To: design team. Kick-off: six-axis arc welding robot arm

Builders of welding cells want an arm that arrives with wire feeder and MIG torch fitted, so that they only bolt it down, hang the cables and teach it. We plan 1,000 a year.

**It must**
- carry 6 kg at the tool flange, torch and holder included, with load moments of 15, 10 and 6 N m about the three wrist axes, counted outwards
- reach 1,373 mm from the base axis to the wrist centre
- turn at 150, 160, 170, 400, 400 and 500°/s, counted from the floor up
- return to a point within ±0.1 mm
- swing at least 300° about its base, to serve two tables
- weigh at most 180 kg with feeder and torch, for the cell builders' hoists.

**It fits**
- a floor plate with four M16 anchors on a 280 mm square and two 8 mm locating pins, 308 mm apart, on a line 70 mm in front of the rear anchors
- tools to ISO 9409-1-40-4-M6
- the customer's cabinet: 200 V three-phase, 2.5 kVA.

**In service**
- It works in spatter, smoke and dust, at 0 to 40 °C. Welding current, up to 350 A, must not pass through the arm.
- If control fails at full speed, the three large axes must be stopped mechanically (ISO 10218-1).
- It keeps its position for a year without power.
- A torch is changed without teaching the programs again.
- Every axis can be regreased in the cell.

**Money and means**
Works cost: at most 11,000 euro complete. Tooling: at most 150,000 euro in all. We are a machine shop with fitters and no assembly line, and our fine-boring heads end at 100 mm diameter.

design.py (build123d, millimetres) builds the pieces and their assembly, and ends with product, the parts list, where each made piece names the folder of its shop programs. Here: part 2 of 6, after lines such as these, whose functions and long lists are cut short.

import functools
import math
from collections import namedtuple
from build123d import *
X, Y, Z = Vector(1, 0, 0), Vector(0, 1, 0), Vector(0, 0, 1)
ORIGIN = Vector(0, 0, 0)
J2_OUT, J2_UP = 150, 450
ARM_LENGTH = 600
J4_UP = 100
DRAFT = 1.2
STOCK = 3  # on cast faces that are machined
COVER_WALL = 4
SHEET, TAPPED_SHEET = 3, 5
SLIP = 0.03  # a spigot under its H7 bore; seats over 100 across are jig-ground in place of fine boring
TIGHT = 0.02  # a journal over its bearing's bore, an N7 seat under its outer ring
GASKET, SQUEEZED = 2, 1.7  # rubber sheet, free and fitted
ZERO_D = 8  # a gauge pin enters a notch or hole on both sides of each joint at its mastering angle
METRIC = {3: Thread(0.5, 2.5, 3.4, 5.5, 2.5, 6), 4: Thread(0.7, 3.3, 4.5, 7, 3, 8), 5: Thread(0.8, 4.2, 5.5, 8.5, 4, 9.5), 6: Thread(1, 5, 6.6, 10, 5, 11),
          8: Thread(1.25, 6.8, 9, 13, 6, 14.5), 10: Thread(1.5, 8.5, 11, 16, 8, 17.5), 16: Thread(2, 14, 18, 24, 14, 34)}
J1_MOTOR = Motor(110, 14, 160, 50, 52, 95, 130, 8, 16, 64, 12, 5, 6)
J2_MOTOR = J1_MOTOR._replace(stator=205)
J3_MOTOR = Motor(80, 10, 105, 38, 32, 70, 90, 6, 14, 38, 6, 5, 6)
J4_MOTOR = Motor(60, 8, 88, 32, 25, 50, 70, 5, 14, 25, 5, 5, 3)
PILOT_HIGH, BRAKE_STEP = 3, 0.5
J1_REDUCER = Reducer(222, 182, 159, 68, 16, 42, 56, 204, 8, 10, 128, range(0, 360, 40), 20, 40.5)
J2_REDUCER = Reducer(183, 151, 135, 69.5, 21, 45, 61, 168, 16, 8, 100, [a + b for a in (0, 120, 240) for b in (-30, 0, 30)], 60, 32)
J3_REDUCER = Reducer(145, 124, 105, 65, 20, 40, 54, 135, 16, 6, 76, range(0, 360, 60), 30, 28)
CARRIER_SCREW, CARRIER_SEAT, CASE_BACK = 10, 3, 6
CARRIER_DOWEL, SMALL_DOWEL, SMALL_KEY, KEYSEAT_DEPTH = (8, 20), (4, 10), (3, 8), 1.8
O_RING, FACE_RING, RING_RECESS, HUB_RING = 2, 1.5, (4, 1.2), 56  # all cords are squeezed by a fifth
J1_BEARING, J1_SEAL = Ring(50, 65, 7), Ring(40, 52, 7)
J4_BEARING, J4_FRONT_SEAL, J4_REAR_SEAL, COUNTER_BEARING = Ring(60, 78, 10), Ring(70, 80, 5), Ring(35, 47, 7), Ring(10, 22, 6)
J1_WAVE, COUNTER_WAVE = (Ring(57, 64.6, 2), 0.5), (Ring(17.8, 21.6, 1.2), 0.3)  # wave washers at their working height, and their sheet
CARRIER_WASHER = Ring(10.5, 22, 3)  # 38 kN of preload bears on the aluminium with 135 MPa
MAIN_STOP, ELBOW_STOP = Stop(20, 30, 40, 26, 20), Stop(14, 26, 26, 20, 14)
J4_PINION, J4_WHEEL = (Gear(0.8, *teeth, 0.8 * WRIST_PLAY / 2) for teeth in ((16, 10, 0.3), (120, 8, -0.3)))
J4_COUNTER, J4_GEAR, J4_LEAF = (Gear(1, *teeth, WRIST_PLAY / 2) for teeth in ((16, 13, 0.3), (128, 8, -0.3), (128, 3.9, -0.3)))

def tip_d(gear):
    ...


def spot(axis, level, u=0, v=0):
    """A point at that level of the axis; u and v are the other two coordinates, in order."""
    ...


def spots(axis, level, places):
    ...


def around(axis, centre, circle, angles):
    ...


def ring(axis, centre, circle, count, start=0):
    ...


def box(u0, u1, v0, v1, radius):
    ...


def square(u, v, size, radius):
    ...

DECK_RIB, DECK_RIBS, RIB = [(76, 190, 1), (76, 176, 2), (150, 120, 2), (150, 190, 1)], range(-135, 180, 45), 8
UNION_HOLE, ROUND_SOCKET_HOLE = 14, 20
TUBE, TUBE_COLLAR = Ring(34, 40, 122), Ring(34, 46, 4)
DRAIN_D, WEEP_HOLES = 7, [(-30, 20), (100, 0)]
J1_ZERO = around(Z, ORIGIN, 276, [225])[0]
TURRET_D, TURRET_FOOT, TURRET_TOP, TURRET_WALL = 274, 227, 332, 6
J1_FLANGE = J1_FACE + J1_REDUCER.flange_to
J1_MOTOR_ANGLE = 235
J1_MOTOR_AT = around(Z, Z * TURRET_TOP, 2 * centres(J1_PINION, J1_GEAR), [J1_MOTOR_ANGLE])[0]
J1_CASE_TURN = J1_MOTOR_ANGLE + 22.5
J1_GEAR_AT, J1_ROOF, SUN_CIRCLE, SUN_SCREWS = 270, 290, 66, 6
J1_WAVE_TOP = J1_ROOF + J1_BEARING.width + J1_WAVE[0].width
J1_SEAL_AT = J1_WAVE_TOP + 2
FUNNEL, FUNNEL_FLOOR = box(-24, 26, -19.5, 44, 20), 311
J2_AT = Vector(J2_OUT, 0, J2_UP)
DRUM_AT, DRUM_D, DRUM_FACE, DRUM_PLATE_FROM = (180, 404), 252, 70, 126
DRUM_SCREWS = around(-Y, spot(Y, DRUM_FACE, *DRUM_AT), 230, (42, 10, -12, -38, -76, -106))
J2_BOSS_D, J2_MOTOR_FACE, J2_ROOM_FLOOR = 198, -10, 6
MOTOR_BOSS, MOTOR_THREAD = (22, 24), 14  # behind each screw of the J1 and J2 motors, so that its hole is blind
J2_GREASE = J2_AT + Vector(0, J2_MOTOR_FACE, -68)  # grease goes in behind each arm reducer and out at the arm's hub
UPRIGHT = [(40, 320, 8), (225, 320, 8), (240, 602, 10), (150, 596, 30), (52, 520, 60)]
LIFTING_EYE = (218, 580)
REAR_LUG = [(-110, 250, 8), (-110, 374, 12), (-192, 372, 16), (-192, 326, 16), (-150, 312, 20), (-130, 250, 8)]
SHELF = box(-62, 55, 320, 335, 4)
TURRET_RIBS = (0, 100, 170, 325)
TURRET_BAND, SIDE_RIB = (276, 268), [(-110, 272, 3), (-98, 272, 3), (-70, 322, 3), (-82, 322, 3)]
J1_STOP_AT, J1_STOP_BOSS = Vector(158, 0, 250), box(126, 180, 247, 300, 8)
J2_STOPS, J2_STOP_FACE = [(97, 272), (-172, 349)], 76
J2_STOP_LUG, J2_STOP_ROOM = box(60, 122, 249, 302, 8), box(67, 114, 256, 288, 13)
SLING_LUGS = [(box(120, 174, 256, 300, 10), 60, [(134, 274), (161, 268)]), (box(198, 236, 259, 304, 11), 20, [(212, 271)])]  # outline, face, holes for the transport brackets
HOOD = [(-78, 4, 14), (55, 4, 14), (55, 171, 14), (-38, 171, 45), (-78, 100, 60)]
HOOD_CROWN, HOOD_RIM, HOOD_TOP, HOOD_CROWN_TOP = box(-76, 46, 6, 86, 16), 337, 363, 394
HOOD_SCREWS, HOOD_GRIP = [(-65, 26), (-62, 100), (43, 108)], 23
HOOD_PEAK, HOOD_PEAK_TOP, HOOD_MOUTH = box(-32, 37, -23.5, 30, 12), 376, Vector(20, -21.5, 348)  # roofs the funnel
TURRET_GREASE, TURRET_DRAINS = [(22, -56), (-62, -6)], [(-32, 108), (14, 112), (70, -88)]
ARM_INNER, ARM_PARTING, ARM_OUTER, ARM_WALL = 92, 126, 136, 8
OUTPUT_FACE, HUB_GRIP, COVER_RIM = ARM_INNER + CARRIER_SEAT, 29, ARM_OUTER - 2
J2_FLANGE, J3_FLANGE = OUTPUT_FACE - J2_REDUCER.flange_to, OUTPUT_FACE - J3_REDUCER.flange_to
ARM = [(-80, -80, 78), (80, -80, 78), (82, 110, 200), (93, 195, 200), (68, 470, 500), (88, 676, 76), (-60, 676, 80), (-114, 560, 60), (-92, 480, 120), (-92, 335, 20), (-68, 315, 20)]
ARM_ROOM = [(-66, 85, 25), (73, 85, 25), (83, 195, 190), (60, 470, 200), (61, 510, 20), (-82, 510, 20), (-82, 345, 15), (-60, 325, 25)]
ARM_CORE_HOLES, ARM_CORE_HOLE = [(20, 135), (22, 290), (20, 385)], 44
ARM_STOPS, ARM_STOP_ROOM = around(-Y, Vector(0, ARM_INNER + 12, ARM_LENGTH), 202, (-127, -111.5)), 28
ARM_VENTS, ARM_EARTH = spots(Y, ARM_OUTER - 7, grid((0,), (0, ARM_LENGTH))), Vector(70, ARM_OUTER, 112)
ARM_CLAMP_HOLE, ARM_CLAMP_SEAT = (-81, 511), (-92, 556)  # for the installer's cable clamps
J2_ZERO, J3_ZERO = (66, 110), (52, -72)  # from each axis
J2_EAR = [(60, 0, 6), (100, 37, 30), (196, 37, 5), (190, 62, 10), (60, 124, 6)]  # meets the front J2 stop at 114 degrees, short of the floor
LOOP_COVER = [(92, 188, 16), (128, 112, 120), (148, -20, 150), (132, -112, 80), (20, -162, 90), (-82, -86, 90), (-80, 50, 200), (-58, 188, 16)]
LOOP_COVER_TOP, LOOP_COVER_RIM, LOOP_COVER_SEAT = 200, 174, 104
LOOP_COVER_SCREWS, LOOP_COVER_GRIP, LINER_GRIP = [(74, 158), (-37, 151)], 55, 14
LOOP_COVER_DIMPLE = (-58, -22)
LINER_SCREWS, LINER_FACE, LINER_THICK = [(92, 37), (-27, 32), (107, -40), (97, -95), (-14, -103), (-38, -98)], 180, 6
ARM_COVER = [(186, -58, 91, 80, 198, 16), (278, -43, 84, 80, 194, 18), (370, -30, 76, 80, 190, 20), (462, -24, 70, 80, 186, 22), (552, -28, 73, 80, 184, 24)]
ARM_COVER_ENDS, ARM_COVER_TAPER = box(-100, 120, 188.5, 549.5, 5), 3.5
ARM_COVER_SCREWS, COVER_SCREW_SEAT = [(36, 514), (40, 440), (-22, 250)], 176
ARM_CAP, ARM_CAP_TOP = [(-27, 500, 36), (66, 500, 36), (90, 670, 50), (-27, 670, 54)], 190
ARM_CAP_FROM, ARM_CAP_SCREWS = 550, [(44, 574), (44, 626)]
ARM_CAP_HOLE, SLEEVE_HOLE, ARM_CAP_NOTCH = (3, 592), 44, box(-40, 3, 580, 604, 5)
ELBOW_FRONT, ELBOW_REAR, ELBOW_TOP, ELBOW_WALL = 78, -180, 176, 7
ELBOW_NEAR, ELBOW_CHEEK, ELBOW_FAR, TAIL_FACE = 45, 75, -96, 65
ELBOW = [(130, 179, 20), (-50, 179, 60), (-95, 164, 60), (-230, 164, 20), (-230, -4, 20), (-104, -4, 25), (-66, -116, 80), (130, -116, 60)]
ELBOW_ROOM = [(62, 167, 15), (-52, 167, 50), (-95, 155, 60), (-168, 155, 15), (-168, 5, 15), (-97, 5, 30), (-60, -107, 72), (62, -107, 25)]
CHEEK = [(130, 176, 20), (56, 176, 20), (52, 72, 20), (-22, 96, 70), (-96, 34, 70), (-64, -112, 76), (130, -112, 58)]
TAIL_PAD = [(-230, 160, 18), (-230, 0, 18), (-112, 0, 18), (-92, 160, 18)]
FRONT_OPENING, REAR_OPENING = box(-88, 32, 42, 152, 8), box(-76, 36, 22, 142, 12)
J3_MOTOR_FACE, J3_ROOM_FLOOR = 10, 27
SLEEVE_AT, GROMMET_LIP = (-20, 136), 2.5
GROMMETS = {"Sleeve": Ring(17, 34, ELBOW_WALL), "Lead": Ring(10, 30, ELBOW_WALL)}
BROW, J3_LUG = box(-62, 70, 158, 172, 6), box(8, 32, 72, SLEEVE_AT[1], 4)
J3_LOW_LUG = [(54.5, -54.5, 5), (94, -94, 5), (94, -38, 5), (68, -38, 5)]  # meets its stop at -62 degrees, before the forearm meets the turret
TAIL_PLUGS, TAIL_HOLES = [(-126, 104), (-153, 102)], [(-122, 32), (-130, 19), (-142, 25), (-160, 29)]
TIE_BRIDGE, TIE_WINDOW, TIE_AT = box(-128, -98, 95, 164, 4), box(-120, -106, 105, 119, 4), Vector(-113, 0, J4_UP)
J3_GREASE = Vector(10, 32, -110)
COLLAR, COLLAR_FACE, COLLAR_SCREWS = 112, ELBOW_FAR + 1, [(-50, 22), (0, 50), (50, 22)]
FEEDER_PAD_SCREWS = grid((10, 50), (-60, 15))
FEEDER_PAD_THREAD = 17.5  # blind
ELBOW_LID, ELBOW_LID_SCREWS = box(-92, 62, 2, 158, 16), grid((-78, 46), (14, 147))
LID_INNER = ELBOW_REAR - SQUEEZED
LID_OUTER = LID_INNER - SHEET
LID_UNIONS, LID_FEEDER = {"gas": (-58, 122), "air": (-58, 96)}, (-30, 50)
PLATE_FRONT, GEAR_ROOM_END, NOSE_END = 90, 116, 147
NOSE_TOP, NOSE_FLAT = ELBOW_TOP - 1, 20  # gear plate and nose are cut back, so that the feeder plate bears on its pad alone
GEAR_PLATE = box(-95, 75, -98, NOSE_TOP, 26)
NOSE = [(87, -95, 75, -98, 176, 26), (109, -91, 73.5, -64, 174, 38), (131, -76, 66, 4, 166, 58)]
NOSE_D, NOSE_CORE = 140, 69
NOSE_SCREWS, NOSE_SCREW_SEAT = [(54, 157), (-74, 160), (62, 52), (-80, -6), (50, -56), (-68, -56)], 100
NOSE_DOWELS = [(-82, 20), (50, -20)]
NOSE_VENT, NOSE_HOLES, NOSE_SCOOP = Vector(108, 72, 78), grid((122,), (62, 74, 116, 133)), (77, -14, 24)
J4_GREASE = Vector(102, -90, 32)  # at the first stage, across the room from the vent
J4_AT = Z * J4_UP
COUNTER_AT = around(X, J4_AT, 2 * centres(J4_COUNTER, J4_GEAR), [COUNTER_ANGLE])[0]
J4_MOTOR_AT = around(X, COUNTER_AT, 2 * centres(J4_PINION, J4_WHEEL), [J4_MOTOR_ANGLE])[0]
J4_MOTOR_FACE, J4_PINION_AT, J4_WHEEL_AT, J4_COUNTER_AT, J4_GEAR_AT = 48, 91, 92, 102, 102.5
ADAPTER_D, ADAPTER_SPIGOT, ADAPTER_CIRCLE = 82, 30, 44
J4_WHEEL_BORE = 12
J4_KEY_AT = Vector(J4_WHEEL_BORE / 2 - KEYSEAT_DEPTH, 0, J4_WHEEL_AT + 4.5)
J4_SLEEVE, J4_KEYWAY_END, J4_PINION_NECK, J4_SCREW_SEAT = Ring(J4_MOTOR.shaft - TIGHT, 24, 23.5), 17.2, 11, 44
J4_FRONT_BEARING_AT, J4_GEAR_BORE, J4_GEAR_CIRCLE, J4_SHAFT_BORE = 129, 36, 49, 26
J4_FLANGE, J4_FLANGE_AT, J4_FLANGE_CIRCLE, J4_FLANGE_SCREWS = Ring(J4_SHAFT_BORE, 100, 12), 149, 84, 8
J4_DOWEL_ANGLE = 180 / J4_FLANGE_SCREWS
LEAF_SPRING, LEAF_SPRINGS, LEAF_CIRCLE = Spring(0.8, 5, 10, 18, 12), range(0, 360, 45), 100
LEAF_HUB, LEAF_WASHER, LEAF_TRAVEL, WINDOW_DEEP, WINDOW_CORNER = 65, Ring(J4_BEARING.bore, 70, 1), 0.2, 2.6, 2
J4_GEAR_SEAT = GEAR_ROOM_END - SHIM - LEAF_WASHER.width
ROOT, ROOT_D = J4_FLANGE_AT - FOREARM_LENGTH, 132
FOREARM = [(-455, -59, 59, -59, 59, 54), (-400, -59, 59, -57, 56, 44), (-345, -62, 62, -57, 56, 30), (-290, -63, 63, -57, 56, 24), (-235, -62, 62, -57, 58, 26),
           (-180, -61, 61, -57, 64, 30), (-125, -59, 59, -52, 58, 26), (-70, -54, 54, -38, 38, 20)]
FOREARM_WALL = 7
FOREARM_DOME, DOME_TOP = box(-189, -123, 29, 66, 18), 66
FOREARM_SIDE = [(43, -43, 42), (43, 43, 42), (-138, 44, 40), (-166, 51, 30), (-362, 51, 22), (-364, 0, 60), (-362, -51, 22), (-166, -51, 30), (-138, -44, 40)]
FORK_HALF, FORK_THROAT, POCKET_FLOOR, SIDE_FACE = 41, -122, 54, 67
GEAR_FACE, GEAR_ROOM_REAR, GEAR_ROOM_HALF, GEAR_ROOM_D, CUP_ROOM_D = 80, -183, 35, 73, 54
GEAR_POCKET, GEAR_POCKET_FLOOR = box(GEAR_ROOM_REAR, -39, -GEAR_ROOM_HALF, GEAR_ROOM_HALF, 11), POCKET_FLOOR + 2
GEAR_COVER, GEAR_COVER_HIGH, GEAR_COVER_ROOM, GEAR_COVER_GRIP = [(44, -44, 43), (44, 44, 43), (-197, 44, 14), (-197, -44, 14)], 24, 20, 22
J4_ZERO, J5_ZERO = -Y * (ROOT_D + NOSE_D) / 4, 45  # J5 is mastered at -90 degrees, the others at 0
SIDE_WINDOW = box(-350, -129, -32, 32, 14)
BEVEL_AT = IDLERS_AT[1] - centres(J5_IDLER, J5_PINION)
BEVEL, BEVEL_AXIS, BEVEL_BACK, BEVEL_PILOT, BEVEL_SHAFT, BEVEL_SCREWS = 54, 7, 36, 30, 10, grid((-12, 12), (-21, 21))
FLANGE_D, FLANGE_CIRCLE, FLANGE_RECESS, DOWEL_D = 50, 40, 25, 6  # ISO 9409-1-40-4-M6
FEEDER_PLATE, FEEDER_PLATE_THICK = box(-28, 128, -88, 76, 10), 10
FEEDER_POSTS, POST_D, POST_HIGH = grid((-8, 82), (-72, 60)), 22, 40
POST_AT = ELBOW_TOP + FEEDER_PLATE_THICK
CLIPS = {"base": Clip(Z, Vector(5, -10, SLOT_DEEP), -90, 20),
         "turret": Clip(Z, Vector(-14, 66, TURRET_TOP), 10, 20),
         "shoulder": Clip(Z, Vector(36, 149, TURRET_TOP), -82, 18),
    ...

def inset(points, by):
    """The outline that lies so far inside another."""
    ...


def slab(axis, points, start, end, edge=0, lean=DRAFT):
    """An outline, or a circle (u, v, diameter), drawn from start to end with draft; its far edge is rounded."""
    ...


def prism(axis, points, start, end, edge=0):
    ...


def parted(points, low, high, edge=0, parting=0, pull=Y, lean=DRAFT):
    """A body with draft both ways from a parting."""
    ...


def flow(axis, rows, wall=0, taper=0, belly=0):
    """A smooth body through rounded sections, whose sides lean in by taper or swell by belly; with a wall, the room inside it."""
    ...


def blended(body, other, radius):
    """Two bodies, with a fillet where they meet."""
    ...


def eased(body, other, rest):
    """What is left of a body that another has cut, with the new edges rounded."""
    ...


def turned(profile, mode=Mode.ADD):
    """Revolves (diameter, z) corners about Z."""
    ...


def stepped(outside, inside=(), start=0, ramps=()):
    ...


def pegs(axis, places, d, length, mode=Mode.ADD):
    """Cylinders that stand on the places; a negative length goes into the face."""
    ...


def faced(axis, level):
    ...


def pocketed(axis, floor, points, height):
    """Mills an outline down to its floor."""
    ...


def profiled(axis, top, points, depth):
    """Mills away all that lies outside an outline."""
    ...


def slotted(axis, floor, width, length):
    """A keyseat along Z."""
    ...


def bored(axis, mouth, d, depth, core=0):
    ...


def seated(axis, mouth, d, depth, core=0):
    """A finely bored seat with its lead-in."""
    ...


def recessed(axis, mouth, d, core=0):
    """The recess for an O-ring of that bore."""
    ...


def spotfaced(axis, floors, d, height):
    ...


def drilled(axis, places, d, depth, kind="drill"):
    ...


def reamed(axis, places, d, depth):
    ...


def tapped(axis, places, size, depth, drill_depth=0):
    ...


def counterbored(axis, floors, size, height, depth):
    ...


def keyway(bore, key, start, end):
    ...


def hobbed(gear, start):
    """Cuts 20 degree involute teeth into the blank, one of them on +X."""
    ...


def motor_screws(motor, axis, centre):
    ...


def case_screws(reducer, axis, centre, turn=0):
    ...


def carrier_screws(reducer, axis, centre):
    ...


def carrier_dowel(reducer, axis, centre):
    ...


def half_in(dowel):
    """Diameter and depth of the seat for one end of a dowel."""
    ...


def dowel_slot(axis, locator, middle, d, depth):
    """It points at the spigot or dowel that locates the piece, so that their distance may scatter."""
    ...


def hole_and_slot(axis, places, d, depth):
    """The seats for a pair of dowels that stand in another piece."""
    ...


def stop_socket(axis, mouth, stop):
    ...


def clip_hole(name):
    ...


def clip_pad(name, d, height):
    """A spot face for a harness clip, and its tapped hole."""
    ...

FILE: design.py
# ================================================================ turret
@functools.cache
def turret_skin():
    pad, (band, crease) = J1_MOTOR.square / 2 + 3, TURRET_BAND
    with BuildPart() as skin:
        add(prism(Z, (0, 0, TURRET_D), TURRET_FOOT - 8, TURRET_TOP + 6, 14))
        turned([(0, TURRET_FOOT - 8), (band, TURRET_FOOT - 8), (band, crease), (band - 4, crease + 4), (0, crease + 4)])
        add(slab(Y, SIDE_RIB, 60, TURRET_D / 2) & prism(Z, (0, 0, TURRET_D + 7), TURRET_FOOT, TURRET_TOP))
        add(parted(box(-200, 200, TURRET_FOOT - 5, TURRET_TOP + 4, 10), -200, 200), mode=Mode.INTERSECT)
        add(slab(Y, box(J1_MOTOR_AT.X - pad, J1_MOTOR_AT.X + pad, TURRET_TOP - 26, TURRET_TOP + 5, 9), 0, J1_MOTOR_AT.Y - pad, 5))
        add(slab(Y, SHELF, 60, HOOD[2][1] - 1))
        add(slab(Y, (*DRUM_AT, DRUM_D + 2), 0, DRUM_FACE + STOCK))
        add(slab(Y, (*DRUM_AT, DRUM_D + 2), 0, J2_MOTOR_FACE + 2, 6))
        add(parted(UPRIGHT, J2_MOTOR_FACE - STOCK, 4, 3))
        add(slab(Y, (J2_OUT, J2_UP, J2_BOSS_D + 2), 0, J2_FLANGE + STOCK))
        add(parted(REAR_LUG, -4, 40, 3))
        add(slab(Y, box(-190, -146, 317, 371, 18), 0, J2_STOP_FACE + STOCK, 6))
        add(slab(Y, J2_STOP_LUG, 40, ARM_INNER - 4, 3))
        add(parted(J1_STOP_BOSS, -22, 22, 4))
        add([slab(Y, lug, 0, face + 2, 2) for lug, face, _ in SLING_LUGS])
    return skin.part


@functools.cache
def turret_gear_room():
    inner, deck, pinion = TURRET_D - 2 * TURRET_WALL, TURRET_TOP - 7, (J1_MOTOR_AT.X, J1_MOTOR_AT.Y)
    flange, bore = J1_REDUCER.flange_d + 2, J1_REDUCER.body_d - 2 * STOCK
    with BuildPart() as room:
        turned([(0, TURRET_FOOT - 6), (inner, TURRET_FOOT - 6), (inner, deck - 8), (inner - 16, deck), (112, deck), (100, deck - 6), (100, J1_ROOF + 10), (112, J1_ROOF + 6),
                (bore + 6, J1_ROOF + 6), (bore + 14, J1_ROOF), (bore + 14, J1_FLANGE + 34), (flange - 10, J1_FLANGE + 27), (flange, J1_FLANGE + 20), (flange, J1_FLANGE - STOCK), (0, J1_FLANGE - STOCK)])
        add(prism(Z, (*pinion, 56), TURRET_TOP, J1_FLANGE + 9, 6), mode=Mode.SUBTRACT)
        add(prism(Z, (*pinion, J1_MOTOR.pilot + 10), TURRET_TOP, deck - 4, 3), mode=Mode.SUBTRACT)
        pegs(-Z, motor_screws(J1_MOTOR, Z, J1_MOTOR_AT), *MOTOR_BOSS, Mode.SUBTRACT)
        pegs(Z, spots(Z, TURRET_TOP, TURRET_GREASE), 30, J1_ROOF - TURRET_TOP, Mode.SUBTRACT)
        add(prism(Y, inset(J2_STOP_ROOM, -TURRET_WALL), J2_STOP_FACE - MAIN_STOP.held - TURRET_WALL, TURRET_D / 2), mode=Mode.SUBTRACT)
        rib = prism(Y, box(bore / 2, TURRET_D / 2, J1_FLANGE + 2, TURRET_TOP, 1), -RIB / 2, RIB / 2)
        add([Rot(0, 0, angle) * rib for angle in (*TURRET_RIBS, J1_MOTOR_ANGLE)], mode=Mode.SUBTRACT)
        turned([(0, TURRET_FOOT), (bore, TURRET_FOOT), (bore, J1_ROOF - 4), (bore - 6, J1_ROOF - 1), (38, J1_ROOF - 1), (38, TURRET_TOP), (0, TURRET_TOP)])
        add(prism(Z, (*pinion, 44), TURRET_TOP + 6, J1_FLANGE + 21, 4))
        add(prism(Z, FUNNEL, TURRET_TOP + 6, FUNNEL_FLOOR))
    return room.part


@functools.cache
def turret_drum_room():
    top = DRUM_FACE + STOCK
    with BuildPart() as room:
        add(prism(Y, (*DRUM_AT, DRUM_D - 2 * TURRET_WALL), top, -1, 5))
        add(prism(Y, box(DRUM_PLATE_FROM + 19, 400, 200, 474, 5), -10, top) + prism(Y, box(68, 200, TURRET_TOP + 5, 420, 5), -10, DRUM_FACE - 8), mode=Mode.INTERSECT)
        pegs(Y, [J2_AT + Y * top], J2_BOSS_D - 2, -100, Mode.SUBTRACT)
        pegs(Y, [p + Y * STOCK for p in DRUM_SCREWS], 16, -22, Mode.SUBTRACT)
        add(prism(Y, (J2_OUT, J2_UP, J2_REDUCER.flange_d - 2), top, J2_FLANGE + STOCK))
        add(prism(Y, (J2_OUT, J2_UP, J2_REDUCER.body_d - 2 * STOCK), top, J2_ROOM_FLOOR, 6))
        pegs(Y, motor_screws(J2_MOTOR, Y, J2_AT + Y * J2_MOTOR_FACE), *MOTOR_BOSS, Mode.SUBTRACT)
    return room.part


def make_turret():
    motor, pad = J2_AT + Y * J2_MOTOR_FACE, square(J1_MOTOR_AT.X, J1_MOTOR_AT.Y, J1_MOTOR.square + 4, 11)
    with BuildPart() as turret:
        add(turret_skin())
        add([turret_gear_room(), turret_drum_room()], mode=Mode.SUBTRACT)
        drilled(Z, spots(Z, TURRET_TOP + 4, TURRET_DRAINS), DRAIN_D, 14)
        faced(-Z, TURRET_FOOT)
        bored(-Z, Z * (J1_FLANGE - STOCK - 1), J1_REDUCER.flange_d + 6, STOCK + 1, J1_REDUCER.body_d - 10)
        seated(-Z, Z * J1_FLANGE, J1_REDUCER.body_d, 16, J1_REDUCER.body_d - 2 * STOCK)
        bored(-Z, Z * (J1_ROOF - 1), TUBE.outer + 4, FUNNEL_FLOOR - J1_ROOF + 4, 38)
        seated(-Z, Z * (J1_ROOF - 1), J1_BEARING.outer, J1_WAVE_TOP - J1_ROOF + 1, 44)
        bored(-Z, Z * J1_WAVE_TOP, J1_WAVE[0].bore - 1, J1_SEAL_AT - J1_WAVE_TOP, 44)
        seated(-Z, Z * J1_SEAL_AT, J1_SEAL.outer, J1_SEAL.width, 44)
        tapped(-Z, case_screws(J1_REDUCER, Z, Z * J1_FLANGE, J1_CASE_TURN), J1_REDUCER.screw, 17)
        bored(-Z, J1_STOP_AT - Z * (STOCK + 1), MAIN_STOP.d + 8, STOCK + 1)
        stop_socket(-Z, J1_STOP_AT, MAIN_STOP)
        bored(-Z, J1_ZERO + Z * TURRET_FOOT, ZERO_D, 8)
        pocketed(-Y, J2_MOTOR_FACE, square(J2_OUT, J2_UP, J2_MOTOR.square + 8, 11), STOCK + 1)
        recessed(-Y, motor, J2_MOTOR.pilot)
        tapped(-Y, motor_screws(J2_MOTOR, Y, motor), J2_MOTOR.screw, MOTOR_THREAD)
        spotfaced(-Y, [J2_GREASE], 14, STOCK + 1)
        tapped(-Y, [J2_GREASE], 6, 8, 18)
        pocketed(Y, DRUM_FACE, box(DRUM_PLATE_FROM - 1, 322, 264, 545, 11), STOCK + 1)
        bored(Y, J2_AT + Y * (DRUM_FACE + STOCK + 1), J2_REDUCER.flange_d + 3, DRUM_FACE + STOCK + 1 - J2_FLANGE, J2_REDUCER.body_d - 2 * STOCK)
        seated(Y, J2_AT + Y * J2_FLANGE, J2_REDUCER.body_d, 18, J2_REDUCER.body_d - 2 * STOCK)
        seated(Y, J2_AT + Y * (J2_ROOM_FLOOR + 1), J2_MOTOR.pilot, J2_ROOM_FLOOR + 1 - J2_MOTOR_FACE)  # in one set-up with the reducer's seat
        tapped(Y, case_screws(J2_REDUCER, Y, J2_AT + Y * J2_FLANGE), J2_REDUCER.screw, 18)
        tapped(Y, DRUM_SCREWS, 5, 10)
        pocketed(Y, J2_STOP_FACE, J2_STOP_ROOM, 46)
        bored(Y, spot(Y, J2_STOP_FACE + STOCK + 1, *J2_STOPS[1]), MAIN_STOP.d + 8, STOCK + 1)
        for mouth in spots(Y, J2_STOP_FACE, J2_STOPS):
            stop_socket(Y, mouth, MAIN_STOP)
        for _, face, holes in SLING_LUGS:
            spotfaced(Y, spots(Y, face, holes), METRIC[10].counterbore, STOCK)
            tapped(Y, spots(Y, face, holes), 10, 14.5)
        reamed(-Y, [J2_AT + spot(Y, J2_MOTOR_FACE - STOCK - 1, *J2_ZERO)], ZERO_D, 19)
        drilled(-Y, [spot(Y, J2_MOTOR_FACE - STOCK - 1, *LIFTING_EYE)], 14, 19)
        pocketed(Z, TURRET_TOP, pad, 6)
        recessed(Z, J1_MOTOR_AT, J1_MOTOR.pilot, 44)
        seated(Z, J1_MOTOR_AT - Z * RING_RECESS[1], J1_MOTOR.pilot, PILOT_HIGH + 1 - RING_RECESS[1], 44)
        tapped(Z, motor_screws(J1_MOTOR, Z, J1_MOTOR_AT), J1_MOTOR.screw, MOTOR_THREAD)
        spotfaced(Z, spots(Z, TURRET_TOP, HOOD_SCREWS + TURRET_GREASE), 18, 6)
        tapped(Z, spots(Z, TURRET_TOP, HOOD_SCREWS), 5, 12)
        tapped(Z, spots(Z, TURRET_TOP, TURRET_GREASE), 6, 8, TURRET_TOP - J1_ROOF + 2)
        clip_pad("motors", 34, STOCK + 1)
        clip_pad("turret", 42, 6)
        clip_pad("shoulder", 42, 6)
    return turret.part


def make_drum_plate():
    with BuildPart() as plate:
        with BuildSketch(Plane.XZ.offset(-DRUM_FACE)) as crescent:
            with Locations(DRUM_AT):
                Circle(DRUM_D / 2 - 1)
            with Locations((J2_OUT, J2_UP)):
                Circle(J2_BOSS_D / 2 - 1, mode=Mode.SUBTRACT)
            with Locations((DRUM_PLATE_FROM, 0)):
                Rectangle(DRUM_D, 505, align=Align.MIN, mode=Mode.INTERSECT)
            fillet(crescent.vertices(), 2)
        extrude(amount=-SHEET)
        pegs(Y, DRUM_SCREWS, METRIC[5].clear, SHEET, Mode.SUBTRACT)
    return plate.part


@functools.cache
def turret_hood_skin():
    with BuildPart() as skin:
        add(blended(slab(Z, HOOD, HOOD_RIM, HOOD_TOP, 9), slab(Z, HOOD_CROWN, HOOD_RIM, HOOD_CROWN_TOP, 12), 4))
        add([slab(Z, (*place, 15.5), HOOD_RIM, TURRET_TOP - 2) for place in HOOD_SCREWS])
        add(slab(Z, HOOD_PEAK, HOOD_RIM, HOOD_PEAK_TOP, 9))
    return skin.part


@functools.cache
def turret_hood_room():
    with BuildPart() as room:
        add(slab(Z, inset(HOOD, COVER_WALL), HOOD_RIM, HOOD_TOP - COVER_WALL, 5))
        add(slab(Z, inset(HOOD_CROWN, COVER_WALL), HOOD_RIM, HOOD_CROWN_TOP - COVER_WALL, 8))
        add(slab(Z, inset(HOOD_PEAK, COVER_WALL), HOOD_RIM, HOOD_PEAK_TOP - COVER_WALL, 5))
        for x, y in HOOD_SCREWS:
            add(prism(Z, box(x - 8 - 20 * (x < 0), x + 8 + 20 * (x > 0), y - 8, y + 8, 7), HOOD_RIM, HOOD_CROWN_TOP), mode=Mode.SUBTRACT)
    return room.part


def make_turret_hood():
    with BuildPart() as hood:
        add(turret_hood_skin())
        add(turret_hood_room(), mode=Mode.SUBTRACT)
        faced(-Z, TURRET_TOP)
        pocketed(-Z, HOOD_TOP - 5, box(42, 72, 128, 167, 7), 28)  # mouth for the shoulder loop
        pocketed(-Z, HOOD_RIM + 21, box(HOOD_MOUTH.X - 9.5, HOOD_MOUTH.X + 9.5, -36, -8, 7), 26)  # mouth for the motor leads
        counterbored(Z, spots(Z, TURRET_TOP + HOOD_GRIP, HOOD_SCREWS), 5, 42, HOOD_GRIP)
    return hood.part


# ================================================================ upper arm
@functools.cache
def upper_arm_skin():
    with BuildPart() as skin:
        add(slab(Y, ARM, ARM_PARTING, ARM_INNER, 12))
        add(slab(Y, ARM, ARM_PARTING, ARM_OUTER + STOCK, 6))
        add(parted(J2_EAR, ARM_INNER + 8, ARM_OUTER - 4, 3, ARM_PARTING))
    return skin.part


def arm_posts():
    return spots(Y, ARM_OUTER, LOOP_COVER_SCREWS + ARM_COVER_SCREWS) + [clip_hole("arm low"), clip_hole("arm high"), ARM_EARTH]


@functools.cache
def upper_arm_room():
    posts = [*arm_posts(), spot(Y, ARM_OUTER, *J2_ZERO)]
    with BuildPart() as room:
        add(parted(ARM_ROOM, ARM_INNER + ARM_WALL, ARM_OUTER - ARM_WALL, 5, (ARM_INNER + ARM_OUTER) / 2))
        pegs(Y, posts, 18, ARM_INNER - ARM_OUTER, Mode.SUBTRACT)
        pegs(Y, [Vector(p.X, ARM_INNER, p.Z) for p in ARM_STOPS], ARM_STOP_ROOM + 2 * ARM_WALL, ARM_OUTER - ARM_INNER, Mode.SUBTRACT)
        pegs(Y, spots(Y, ARM_OUTER + STOCK, ARM_CORE_HOLES), ARM_CORE_HOLE, -20)
    return room.part


def make_upper_arm():
    washers = OUTPUT_FACE + HUB_GRIP - CARRIER_WASHER.width
    with BuildPart() as arm:
        add(upper_arm_skin())
        add(upper_arm_room(), mode=Mode.SUBTRACT)
        faced(Y, ARM_OUTER)
        for reducer, hub in ((J2_REDUCER, ORIGIN), (J3_REDUCER, Z * ARM_LENGTH)):
            spotfaced(Y, carrier_screws(reducer, Y, hub + Y * washers), CARRIER_WASHER.outer + 1, ARM_OUTER - washers)
            drilled(Y, carrier_screws(reducer, Y, hub + Y * washers), METRIC[CARRIER_SCREW].clear, washers - ARM_INNER + 0.5)
            seated(-Y, hub + Y * ARM_INNER, reducer.carrier_d, CARRIER_SEAT)
            recessed(-Y, hub + Y * OUTPUT_FACE, HUB_RING)
            dowel_slot(-Y, hub + Y * OUTPUT_FACE, *carrier_dowel(reducer, -Y, hub + Y * OUTPUT_FACE), *half_in(CARRIER_DOWEL))
        tapped(Y, spots(Y, ARM_OUTER, LOOP_COVER_SCREWS + ARM_COVER_SCREWS + ARM_CAP_SCREWS), 6, 14)
        tapped(Y, [clip_hole("arm low"), clip_hole("arm high"), ARM_EARTH], 5, 10)
        spotfaced(Y, ARM_VENTS, 12, ARM_OUTER - ARM_VENTS[0].Y)
        tapped(Y, ARM_VENTS, 6, 8, ARM_VENTS[0].Y - OUTPUT_FACE - 1)
        tapped(Y, [spot(Y, ARM_OUTER, *ARM_CLAMP_HOLE)], 8, 12)
        spotfaced(Y, [spot(Y, ARM_OUTER - 2, *ARM_CLAMP_SEAT)], 24, 2)
        for mouth in ARM_STOPS:
            bored(-Y, Vector(mouth.X, ARM_INNER, mouth.Z), ARM_STOP_ROOM, mouth.Y - ARM_INNER)
            stop_socket(-Y, mouth, ELBOW_STOP)
        reamed(-Y, [spot(Y, ARM_INNER, *J2_ZERO)], ZERO_D, 10)
        reamed(-Y, [spot(Y, ARM_INNER, *J3_ZERO) + Z * ARM_LENGTH], ZERO_D, ARM_OUTER - ARM_INNER + 0.5)
    return arm.part


@functools.cache
def loop_cover_skin():
    return slab(Y, LOOP_COVER, COVER_RIM, LOOP_COVER_TOP, 13)


@functools.cache
def loop_cover_room():
    with BuildPart() as room:
        add(slab(Y, inset(LOOP_COVER, COVER_WALL), COVER_RIM, LOOP_COVER_TOP - COVER_WALL, 9))
        add(prism(X, box(100, LOOP_COVER_RIM, -200, LOOP_COVER_SEAT, 10), -200, 200))
        add(prism(Z, box(-15, 62, 100, LOOP_COVER_RIM, 10), 175, 195))  # the harness goes on up the arm
        add([slab(Y, (*place, 19), LOOP_COVER_TOP, COVER_RIM) for place in LOOP_COVER_SCREWS], mode=Mode.SUBTRACT)
        add([slab(Y, (*place, 17), LOOP_COVER_TOP, LINER_FACE - 4) for place in LINER_SCREWS], mode=Mode.SUBTRACT)
    return room.part


def make_loop_cover():
    with BuildPart() as cover:
        add(loop_cover_skin())
        add(loop_cover_room(), mode=Mode.SUBTRACT)
        faced(-Y, ARM_OUTER)
        spotfaced(-Y, spots(Y, LINER_FACE, LINER_SCREWS), 18, 5)
        counterbored(Y, spots(Y, ARM_OUTER + LOOP_COVER_GRIP, LOOP_COVER_SCREWS), 6, 10, LOOP_COVER_GRIP)
        counterbored(Y, spots(Y, LINER_FACE + LINER_GRIP, LINER_SCREWS), 5, 7, LINER_GRIP)
        spotfaced(Y, [spot(Y, LOOP_COVER_TOP - 1, *LOOP_COVER_DIMPLE)], 6, 2)
    return cover.part


def make_loop_liner():  # the harness loop slides on it
    with BuildPart() as liner:
        add(prism(Y, inset(LOOP_COVER, COVER_WALL + 3), LINER_FACE, LINER_FACE - LINER_THICK))
        split(bisect_by=Plane.XY.offset(LOOP_COVER_SEAT + 30), keep=Keep.BOTTOM)
        tapped(Y, spots(Y, LINER_FACE, LINER_SCREWS), 5, LINER_THICK + 2)
    return liner.part


@functools.cache
def arm_cover_skin():
    with BuildPart() as skin:
        add(flow(Z, ARM_COVER, taper=ARM_COVER_TAPER))
        add(slab(Y, ARM_COVER_ENDS, COVER_RIM, LOOP_COVER_TOP + 10), mode=Mode.INTERSECT)
    return skin.part


@functools.cache
def arm_cover_room():
    with BuildPart() as room:
        add(flow(Z, ARM_COVER, COVER_WALL, ARM_COVER_TAPER))
        add([slab(Y, (*place, 19), LOOP_COVER_TOP, COVER_RIM) for place in ARM_COVER_SCREWS], mode=Mode.SUBTRACT)
    return room.part


def make_arm_cover():
    with BuildPart() as cover:
        add(arm_cover_skin())
        add(arm_cover_room(), mode=Mode.SUBTRACT)
        faced(-Y, ARM_OUTER)
        counterbored(Y, spots(Y, COVER_SCREW_SEAT, ARM_COVER_SCREWS), 6, 21, COVER_SCREW_SEAT - ARM_OUTER)
    return cover.part


@functools.cache
def arm_cap_skin():
    with BuildPart() as skin:
        add(slab(Y, ARM_CAP, COVER_RIM, ARM_CAP_TOP, 32))
        add(slab(Y, box(-100, 150, ARM_CAP_FROM, 750, 5), COVER_RIM - 1, LOOP_COVER_TOP), mode=Mode.INTERSECT)
    return skin.part


@functools.cache
def arm_cap_room():
    with BuildPart() as room:
        add(slab(Y, inset(ARM_CAP, COVER_WALL), COVER_RIM, ARM_CAP_TOP - COVER_WALL, 28))
        add(prism(Y, ARM_CAP_NOTCH, COVER_RIM, ARM_CAP_TOP + 2))  # the cap comes off with the harness in place
        add([slab(Y, (*place, 18), ARM_CAP_TOP, COVER_RIM) for place in ARM_CAP_SCREWS], mode=Mode.SUBTRACT)
    return room.part


def make_arm_cap():
    with BuildPart() as cap:
        add(arm_cap_skin())
        add(arm_cap_room(), mode=Mode.SUBTRACT)
        faced(-Y, ARM_OUTER)
        bored(Y, spot(Y, ARM_CAP_TOP + 1, *ARM_CAP_HOLE), SLEEVE_HOLE, 28)
        counterbored(Y, spots(Y, COVER_SCREW_SEAT, ARM_CAP_SCREWS), 6, 15, COVER_SCREW_SEAT - ARM_OUTER)
    return cap.part

# ================================================================ elbow
@functools.cache
def elbow_skin():
    with BuildPart() as skin:
        add(blended(parted(ELBOW, ELBOW_FAR, ELBOW_NEAR, 14), slab(Y, TAIL_PAD, 0, TAIL_FACE, 14), 5))
        add(slab(Y, CHEEK, 0, ELBOW_CHEEK, 12))
        add(slab(Y, BROW, 0, ELBOW_CHEEK - 8, 4))
        add(slab(Y, J3_LUG, 0, ARM_INNER - 4, 2))
        add(slab(Y, J3_LOW_LUG, 0, ARM_INNER - 4, 2))
        add(slab(Y, box(12, 28, SLEEVE_AT[1] - 10, 164, 4), 0, ELBOW_CHEEK - 10, 2))
        add(slab(Y, square(0, 0, COLLAR, 14), ELBOW_FAR + ELBOW_WALL / 2, COLLAR_FACE - STOCK))
        add(parted(box(ELBOW_REAR - 4, ELBOW_FRONT + 4, -200, 250, 10), -110, 110), mode=Mode.INTERSECT)
    return skin.part


@functools.cache
def elbow_room():
    far, near = ELBOW_FAR + ELBOW_WALL, ELBOW_NEAR - ELBOW_WALL
    rib = CLIPS["elbow"].foot.X
    with BuildPart() as room:
        add(parted(ELBOW_ROOM, far, near, 7))
        add(prism(Y, box(-166, -116, 24, 138, 12), 0, TAIL_FACE - ELBOW_WALL, 7))
        add(prism(Y, (0, 0, J3_REDUCER.flange_d + 4), ELBOW_NEAR, J3_MOTOR_FACE - STOCK, 12), mode=Mode.SUBTRACT)
        add(prism(Z, box(J3_GREASE.X - 9, J3_GREASE.X + 9, J3_GREASE.Y - 9, ELBOW_CHEEK, 8), J3_GREASE.Z, -70), mode=Mode.SUBTRACT)
        add(prism(Y, TIE_BRIDGE, 4, 4 + ELBOW_WALL) - prism(Y, TIE_WINDOW, 0, 20), mode=Mode.SUBTRACT)
        add(prism(X, box(-12, 12, 111, 180, 8), rib, rib + 15), mode=Mode.SUBTRACT)
        pegs(Z, spots(Z, ELBOW_TOP, FEEDER_PAD_SCREWS), 20, -23, Mode.SUBTRACT)
        pegs(Y, spots(Y, TAIL_FACE, TAIL_PLUGS), 22, -26, Mode.SUBTRACT)
        add(prism(X, FRONT_OPENING, 44, ELBOW_FRONT + 6))
        add(prism(X, REAR_OPENING, -150, ELBOW_REAR - 6))
        add(prism(Y, square(0, 0, J3_MOTOR.square + 2, 10), 0, COLLAR_FACE - STOCK))
        add(prism(Y, (0, 0, J3_MOTOR.pilot - 2 * STOCK), 0, ELBOW_NEAR))
        add(prism(Y, (0, 0, J3_REDUCER.body_d - 2 * STOCK), ELBOW_CHEEK, J3_ROOM_FLOOR, 4))
        add(prism(Y, (0, 0, J3_REDUCER.flange_d - 2), ELBOW_CHEEK, J3_FLANGE + STOCK))
    return room.part


def collar_screws(level):
    return spots(Y, level, [(x, side * z) for side in (1, -1) for x, z in COLLAR_SCREWS])


def make_elbow_housing():
    with BuildPart() as elbow:
        add(elbow_skin())
        add(elbow_room(), mode=Mode.SUBTRACT)
        bored(Y, Y * (ELBOW_CHEEK + 1), J3_REDUCER.flange_d + 3, ELBOW_CHEEK + 1 - J3_FLANGE, 118)
        seated(Y, Y * J3_FLANGE, J3_REDUCER.body_d, 16, 118)
        seated(Y, Y * (J3_ROOM_FLOOR + 1), J3_MOTOR.pilot, J3_ROOM_FLOOR + 1 - J3_MOTOR_FACE, J3_MOTOR.pilot - 2 * STOCK)  # in one set-up with the reducer's seat
        tapped(Y, case_screws(J3_REDUCER, Y, Y * J3_FLANGE), J3_REDUCER.screw, 17)
        bored(Y, spot(Y, ELBOW_NEAR + 1, *SLEEVE_AT), GROMMETS["Sleeve"].outer, 12)
        reamed(Y, [spot(Y, ELBOW_CHEEK + 1, *J3_ZERO)], ZERO_D, 11)
        spotfaced(Y, spots(Y, TAIL_FACE - 1, TAIL_PLUGS), METRIC[10].counterbore, 2)
        tapped(Y, spots(Y, TAIL_FACE - 1, TAIL_PLUGS), 10, 18.5, 28)
        drilled(Y, spots(Y, TAIL_FACE + 1, TAIL_HOLES), 4, 4)
        pocketed(-Y, COLLAR_FACE, square(0, 0, COLLAR + 3, 15), STOCK + 1)
        tapped(-Y, collar_screws(COLLAR_FACE), 4, ELBOW_WALL + 2)
        pocketed(-Y, J3_MOTOR_FACE, square(0, 0, J3_MOTOR.square + 6, 11), J3_MOTOR_FACE - ELBOW_FAR + 1)
        recessed(-Y, Y * J3_MOTOR_FACE, J3_MOTOR.pilot, J3_MOTOR.pilot - 2 * STOCK)
        tapped(-Y, motor_screws(J3_MOTOR, Y, Y * J3_MOTOR_FACE), J3_MOTOR.screw, 11.5)
        bored(-Y, spot(Y, ELBOW_FAR - 1, *SLEEVE_AT), GROMMETS["Lead"].outer, 10)
        faced(X, ELBOW_FRONT)
        tapped(X, spots(X, ELBOW_FRONT, NOSE_SCREWS), 6, 15)
        reamed(X, spots(X, ELBOW_FRONT, NOSE_DOWELS), DOWEL_D, 9)
        tapped(-X, [clip_hole("elbow")], 5, 10)
        faced(-X, ELBOW_REAR)
        tapped(-X, spots(X, ELBOW_REAR, ELBOW_LID_SCREWS), 5, 11)
        faced(Z, ELBOW_TOP)
        tapped(Z, spots(Z, ELBOW_TOP, FEEDER_PAD_SCREWS), 8, FEEDER_PAD_THREAD)
        spotfaced(-Z, [J3_GREASE], 14, 7)
        tapped(-Z, [J3_GREASE], 6, 8, 54)
    return elbow.part


def make_elbow_lid():
    with BuildPart() as lid:
        add(prism(X, ELBOW_LID, LID_INNER, LID_OUTER))
        pegs(X, spots(X, LID_INNER, ELBOW_LID_SCREWS), METRIC[5].clear, -SHEET, Mode.SUBTRACT)
        pegs(X, spots(X, LID_INNER, LID_UNIONS.values()), UNION_HOLE + 0.4, -SHEET, Mode.SUBTRACT)
        pegs(X, [spot(X, LID_INNER, *LID_FEEDER)], ROUND_SOCKET_HOLE + 0.4, -SHEET, Mode.SUBTRACT)
    return lid.part


def make_lid_gasket():
    with BuildPart() as gasket:
        add(prism(X, ELBOW_LID, LID_INNER, LID_INNER + GASKET))
        add(prism(X, REAR_OPENING, LID_INNER, LID_INNER + GASKET), mode=Mode.SUBTRACT)
        pegs(X, spots(X, LID_INNER, ELBOW_LID_SCREWS), METRIC[5].clear, GASKET, Mode.SUBTRACT)
    return gasket.part


def half_collar(thick, play, gap):
    """Half of the frame that closes the elbow round the J3 motor's brake"""
    with BuildPart() as half:
        add(prism(Z, square(0, 0, COLLAR, 14), 0, thick))
        add(prism(Z, inset(motor_outline(J3_MOTOR, less=BRAKE_STEP), -play), 0, thick), mode=Mode.SUBTRACT)
        split(bisect_by=Plane(Y * gap, z_dir=Y))
        pegs(Z, spots(Z, 0, COLLAR_SCREWS), METRIC[4].clear, thick, Mode.SUBTRACT)
    return half.part


def make_motor_collar():
    return half_collar(SHEET, 0.8, 0.2)


def make_collar_gasket():
    return half_collar(GASKET, -0.2, 0)


def make_j4_gear_plate():
    with BuildPart() as plate:
        add(prism(X, GEAR_PLATE, PLATE_FRONT, ELBOW_FRONT))
        thick = PLATE_FRONT - ELBOW_FRONT
        bored(X, J4_AT + X * PLATE_FRONT, J4_REAR_SEAL.bore + 3, thick + 0.5)
        seated(X, J4_AT + X * PLATE_FRONT, J4_REAR_SEAL.outer, J4_REAR_SEAL.width, J4_REAR_SEAL.bore + 3)
        seated(X, COUNTER_AT + X * PLATE_FRONT, COUNTER_BEARING.outer, COUNTER_BEARING.width + COUNTER_WAVE[0].width)
        seated(X, J4_MOTOR_AT + X * PLATE_FRONT, ADAPTER_SPIGOT, thick + 0.5)
        counterbored(X, ring(X, J4_MOTOR_AT + X * (PLATE_FRONT - 6), ADAPTER_CIRCLE, 4), 5, 6, 6)
        drilled(X, spots(X, PLATE_FRONT, NOSE_SCREWS), METRIC[6].clear, thick + 0.5)
        hole_and_slot(X, spots(X, PLATE_FRONT, NOSE_DOWELS), DOWEL_D, thick + 0.5)
    return plate.part


def make_j4_motor_adapter():
    long = ELBOW_FRONT - J4_MOTOR_FACE
    with BuildPart() as adapter:
        stepped([(ADAPTER_D, long), (ADAPTER_SPIGOT - SLIP, long + 5)], [(J4_MOTOR.pilot + RING_RECESS[0], RING_RECESS[1]), (J4_MOTOR.pilot, PILOT_HIGH + 1), (J4_SLEEVE.outer + 3, long + 5)])
        profiled(-Z, 0, square(0, 0, J4_MOTOR.square, 6), long)
        tapped(Z, ring(Z, Z * long, ADAPTER_CIRCLE, 4), 5, 12)
        tapped(-Z, motor_screws(J4_MOTOR, Z, ORIGIN), J4_MOTOR.screw, 10)
    return adapter.part


@functools.cache
def elbow_nose_skin():
    with BuildPart() as skin:
        add(flow(X, NOSE))
        add(slab(X, (0, J4_UP, NOSE_D), PLATE_FRONT, NOSE_END + STOCK, 6))
        add(slab(X, NOSE_SCOOP, NOSE_END, PLATE_FRONT + 4, 6), mode=Mode.SUBTRACT)
    return skin.part


@functools.cache
def elbow_nose_room():
    with BuildPart() as room:
        add(slab(X, (0, J4_UP, tip_d(J4_GEAR) + 7), NOSE[0][0], GEAR_ROOM_END, 2))
        add(slab(X, (COUNTER_AT.Y, COUNTER_AT.Z, tip_d(J4_WHEEL) + 7), NOSE[0][0], GEAR_ROOM_END, 6))
        add(slab(X, (J4_MOTOR_AT.Y, J4_MOTOR_AT.Z, 28), NOSE[0][0], GEAR_ROOM_END - 10, 3))
        add(slab(X, (0, J4_UP, NOSE_CORE), PLATE_FRONT, NOSE_END + STOCK))
    return room.part


def make_elbow_nose():
    seal = NOSE_END - J4_FRONT_SEAL.width
    with BuildPart() as nose:
        add(elbow_nose_skin())
        add(elbow_nose_room(), mode=Mode.SUBTRACT)
        faced(-X, PLATE_FRONT)
        pocketed(-X, PLATE_FRONT + NOSE_FLAT, box(*NOSE[0][1:3], NOSE_TOP, NOSE_TOP + 24, 11), NOSE_FLAT)
        seated(-X, J4_AT + X * GEAR_ROOM_END, J4_BEARING.outer - TIGHT, J4_BEARING.width, 66)
        bored(-X, J4_AT + X * (GEAR_ROOM_END + J4_BEARING.width), J4_BEARING.outer - 5, 4, 66)
        seated(-X, COUNTER_AT + X * GEAR_ROOM_END, COUNTER_BEARING.outer - TIGHT / 2, COUNTER_BEARING.width)
        bored(-X, COUNTER_AT + X * (GEAR_ROOM_END + COUNTER_BEARING.width), COUNTER_BEARING.outer - 4, 1)
        hole_and_slot(-X, spots(X, PLATE_FRONT, NOSE_DOWELS), DOWEL_D, 10)
        faced(X, NOSE_END)
        seated(X, J4_AT + X * NOSE_END, J4_FRONT_SEAL.outer, J4_FRONT_SEAL.width, 66)
        seated(X, J4_AT + X * seal, J4_BEARING.outer - TIGHT, seal - J4_FRONT_BEARING_AT, 66)
        counterbored(X, spots(X, NOSE_SCREW_SEAT, NOSE_SCREWS), 6, 32, NOSE_SCREW_SEAT - PLATE_FRONT)
        bored(X, J4_AT + J4_ZERO + X * NOSE_END, ZERO_D, 8)
        spotfaced(Y, [NOSE_VENT], 12, 4)
        tapped(Y, [NOSE_VENT], 6, 12)
        drilled(Y, spots(Y, NOSE_VENT.Y + 1, NOSE_HOLES), 4, 8)
        spotfaced(-Y, [J4_GREASE], 14, 5)
        tapped(-Y, [J4_GREASE], 6, 8, 20)
    return nose.part


def make_j4_shaft():  # both seal tracks are hardened and plunge-ground
    shoulder, end = J4_FRONT_BEARING_AT + J4_BEARING.width, J4_FLANGE_AT + J4_FLANGE.width
    tail = ELBOW_FRONT + 2
    with BuildPart() as shaft:
        stepped([(J4_REAR_SEAL.bore, J4_GEAR_AT - 1), (J4_GEAR_BORE - TIGHT / 2, J4_GEAR_SEAT), (J4_BEARING.bore - TIGHT / 2, shoulder), (J4_FRONT_SEAL.bore, J4_FLANGE_AT),
                 (J4_FLANGE.outer - SLIP, end)], [(J4_SHAFT_BORE, end)], tail, ramps=[tail, shoulder])
        tapped(-Z, ring(Z, Z * J4_GEAR_SEAT, J4_GEAR_CIRCLE, 6), 5, 11)
        counterbored(-Z, ring(Z, Z * (J4_FLANGE_AT + 6), J4_FLANGE_CIRCLE, J4_FLANGE_SCREWS), 6, 6, 6)
        dowel_slot(Z, Z * end, *around(Z, Z * end, J4_FLANGE_CIRCLE, [J4_DOWEL_ANGLE]), DOWEL_D, J4_FLANGE.width + 0.5)
    return shaft.part


def spring_windows(axis, face):
    """Half of each spring lies in the gear and half in the leaf; their windows are longer at opposite ends, and wider there, so that the springs sit flat."""
    low, high = sorted((-axis.Z * LEAF_SPRING.fitted / 2, axis.Z * (LEAF_SPRING.fitted / 2 + LEAF_TRAVEL)))
    wide, long = WINDOW_DEEP + WINDOW_CORNER, 2 * WINDOW_CORNER + 0.2
    for angle in LEAF_SPRINGS:
        for half, start, end in ((WINDOW_DEEP, low + 1, high - 1), (wide, low, low + long), (wide, high - long, high)):
            window = box(LEAF_CIRCLE / 2 - half, LEAF_CIRCLE / 2 + half, start, end, WINDOW_CORNER)
            pocketed(axis, face - axis.Z * WINDOW_DEEP, [(*tuple(Vector(u, v).rotate(Axis.Z, angle))[:2], radius) for u, v, radius in window], WINDOW_DEEP)


def make_j4_gear():  # its hub carries the leaf, and preloads the J4 bearings through a washer and a shim
    hub = J4_GEAR_SEAT - J4_GEAR_AT
    with BuildPart() as gear:
        stepped([(tip_d(J4_GEAR), J4_GEAR.width), (LEAF_HUB - SLIP, hub)], [(J4_GEAR_BORE, hub)])
        counterbored(-Z, ring(Z, Z * 6, J4_GEAR_CIRCLE, 6), 5, 6, hub - 6)
        spring_windows(Z, J4_GEAR.width)
        hobbed(J4_GEAR, 0)
    return gear.part


def make_j4_leaf_gear():
    with BuildPart() as leaf:
        stepped([(tip_d(J4_LEAF), J4_LEAF.width)], [(LEAF_HUB, J4_LEAF.width)])
        spring_windows(-Z, 0)
        hobbed(J4_LEAF, 0)  # the tooth ends are really broken by 0.2, to let the pinion in
    return leaf.part


def make_j4_countershaft():
    with BuildPart() as shaft:
        stepped([(COUNTER_BEARING.bore + TIGHT / 2, PLATE_FRONT), (J4_WHEEL_BORE + TIGHT, J4_COUNTER_AT), (tip_d(J4_COUNTER), J4_COUNTER_AT + J4_COUNTER.width), (J4_WHEEL_BORE, GEAR_ROOM_END),
                 (COUNTER_BEARING.bore - TIGHT / 2, GEAR_ROOM_END + COUNTER_BEARING.width)], start=PLATE_FRONT - COUNTER_BEARING.width)
        slotted(X, J4_KEY_AT, *SMALL_KEY)
        hobbed(J4_COUNTER, J4_COUNTER_AT)
    return shaft.part


def make_j4_wheel():
    hub = J4_COUNTER_AT - J4_WHEEL_AT
    with BuildPart() as wheel:
        stepped([(tip_d(J4_WHEEL), J4_WHEEL.width), (24, hub)], [(J4_WHEEL_BORE, hub)])
        keyway(J4_WHEEL_BORE, SMALL_KEY[0], 0, hub)
        hobbed(J4_WHEEL, 0)
    return wheel.part


def make_j4_pinion():  # keyed, shrunk on warm and held by an end screw
    teeth = J4_PINION_AT - J4_MOTOR_FACE - J4_MOTOR.collar
    top, floor = teeth + J4_PINION.width, J4_MOTOR.reach - J4_MOTOR.collar + 0.5
    with BuildPart() as pinion:
        stepped([(J4_SLEEVE.outer, J4_SLEEVE.width), (J4_PINION_NECK, teeth), (tip_d(J4_PINION), top)])
        seated(-Z, ORIGIN, J4_SLEEVE.bore, floor)
        drilled(X, [Vector(J4_SLEEVE.outer / 2, 0, J4_KEYWAY_END)], J4_MOTOR.key + 0.5, 7)  # run-out for the keyway
        keyway(J4_MOTOR.shaft, J4_MOTOR.key, 0, J4_KEYWAY_END)
        counterbored(Z, [Z * J4_SCREW_SEAT], J4_MOTOR.end_screw, top - J4_SCREW_SEAT, J4_SCREW_SEAT - floor)
        hobbed(J4_PINION, teeth)
    return pinion.part


def make_feeder_plate():
    with BuildPart() as plate:
        add(prism(Z, FEEDER_PLATE, ELBOW_TOP, POST_AT))
        pegs(Z, spots(Z, POST_AT, FEEDER_PAD_SCREWS), METRIC[8].clear, -FEEDER_PLATE_THICK, Mode.SUBTRACT)
        tapped(Z, spots(Z, POST_AT, FEEDER_POSTS), 8, FEEDER_PLATE_THICK + 3)
        tapped(Z, [clip_hole("feeder")], 5, FEEDER_PLATE_THICK + 2)
    return plate.part


# ================================================================ forearm
@functools.cache
def forearm_skin():
    side, pad, step = SIDE_FACE + STOCK, GEAR_FACE + STOCK, GEAR_COVER[2][0] - 2
    plan = [(ROOT - STOCK, -side, 2), (step, -side, 5), (step, -pad, 2), (60, -pad, 2), (60, side, 2), (ROOT - STOCK, side, 2)]
    sides, drafted = prism(Y, inset(FOREARM_SIDE, -1), -GEAR_FACE - 5, SIDE_FACE + 5), parted(plan, -75, 75, pull=Z)
    fork = parted(box(FORK_THROAT + 1, 80, -FORK_HALF, FORK_HALF, 8), -75, 75, pull=Z, lean=-DRAFT)
    with BuildPart() as skin:
        add(flow(X, FOREARM, belly=1.5))
        add(prism(X, (0, 0, ROOT_D), ROOT - 5, ROOT + 20, 3))
        add(drafted, mode=Mode.INTERSECT)
        add(eased(sides, drafted, sides & drafted))
        add(slab(Z, FOREARM_DOME, FORK_HALF, DOME_TOP, 16))
    return eased(skin.part, fork, skin.part - fork)


@functools.cache
def forearm_room():
    clip = CLIPS["forearm"].foot
    with BuildPart() as room:
        add(flow(X, FOREARM, FOREARM_WALL))
        for inward, level in ((X, ROOT + 34), (-X, FORK_THROAT - 12), (-Y, FORK_HALF + 4), (Y, 5 - FORK_HALF)):
            split(bisect_by=Plane(spot(inward, level), z_dir=inward))
        add(prism(Y, SIDE_WINDOW, SIDE_FACE + STOCK, STOCK - FORK_HALF))
        add(prism(Y, box(-348, BEVEL_AT - 40, -34, 34, 10), 0, FOREARM_WALL - SIDE_FACE, 5))
        add(slab(Y, box(clip.X - 8, clip.X + 10, -8, 70, 5), -SIDE_FACE, clip.Y + 2, 0, 0), mode=Mode.SUBTRACT)
        add(prism(X, (0, 0, 66), ROOT - STOCK, ROOT + 40))
    return room.part


@functools.cache
def forearm_gear_room():
    top = -GEAR_FACE - STOCK
    with BuildPart() as room:
        add(prism(Y, GEAR_POCKET, top, -GEAR_POCKET_FLOOR, 3))
        add(prism(Y, (0, 0, CUP_ROOM_D - 2 * STOCK), top, -GEAR_POCKET_FLOOR, 3))
    return room.part


def bevel_screws(level):
    return [p + X * BEVEL_AT for p in spots(Y, level, BEVEL_SCREWS)]
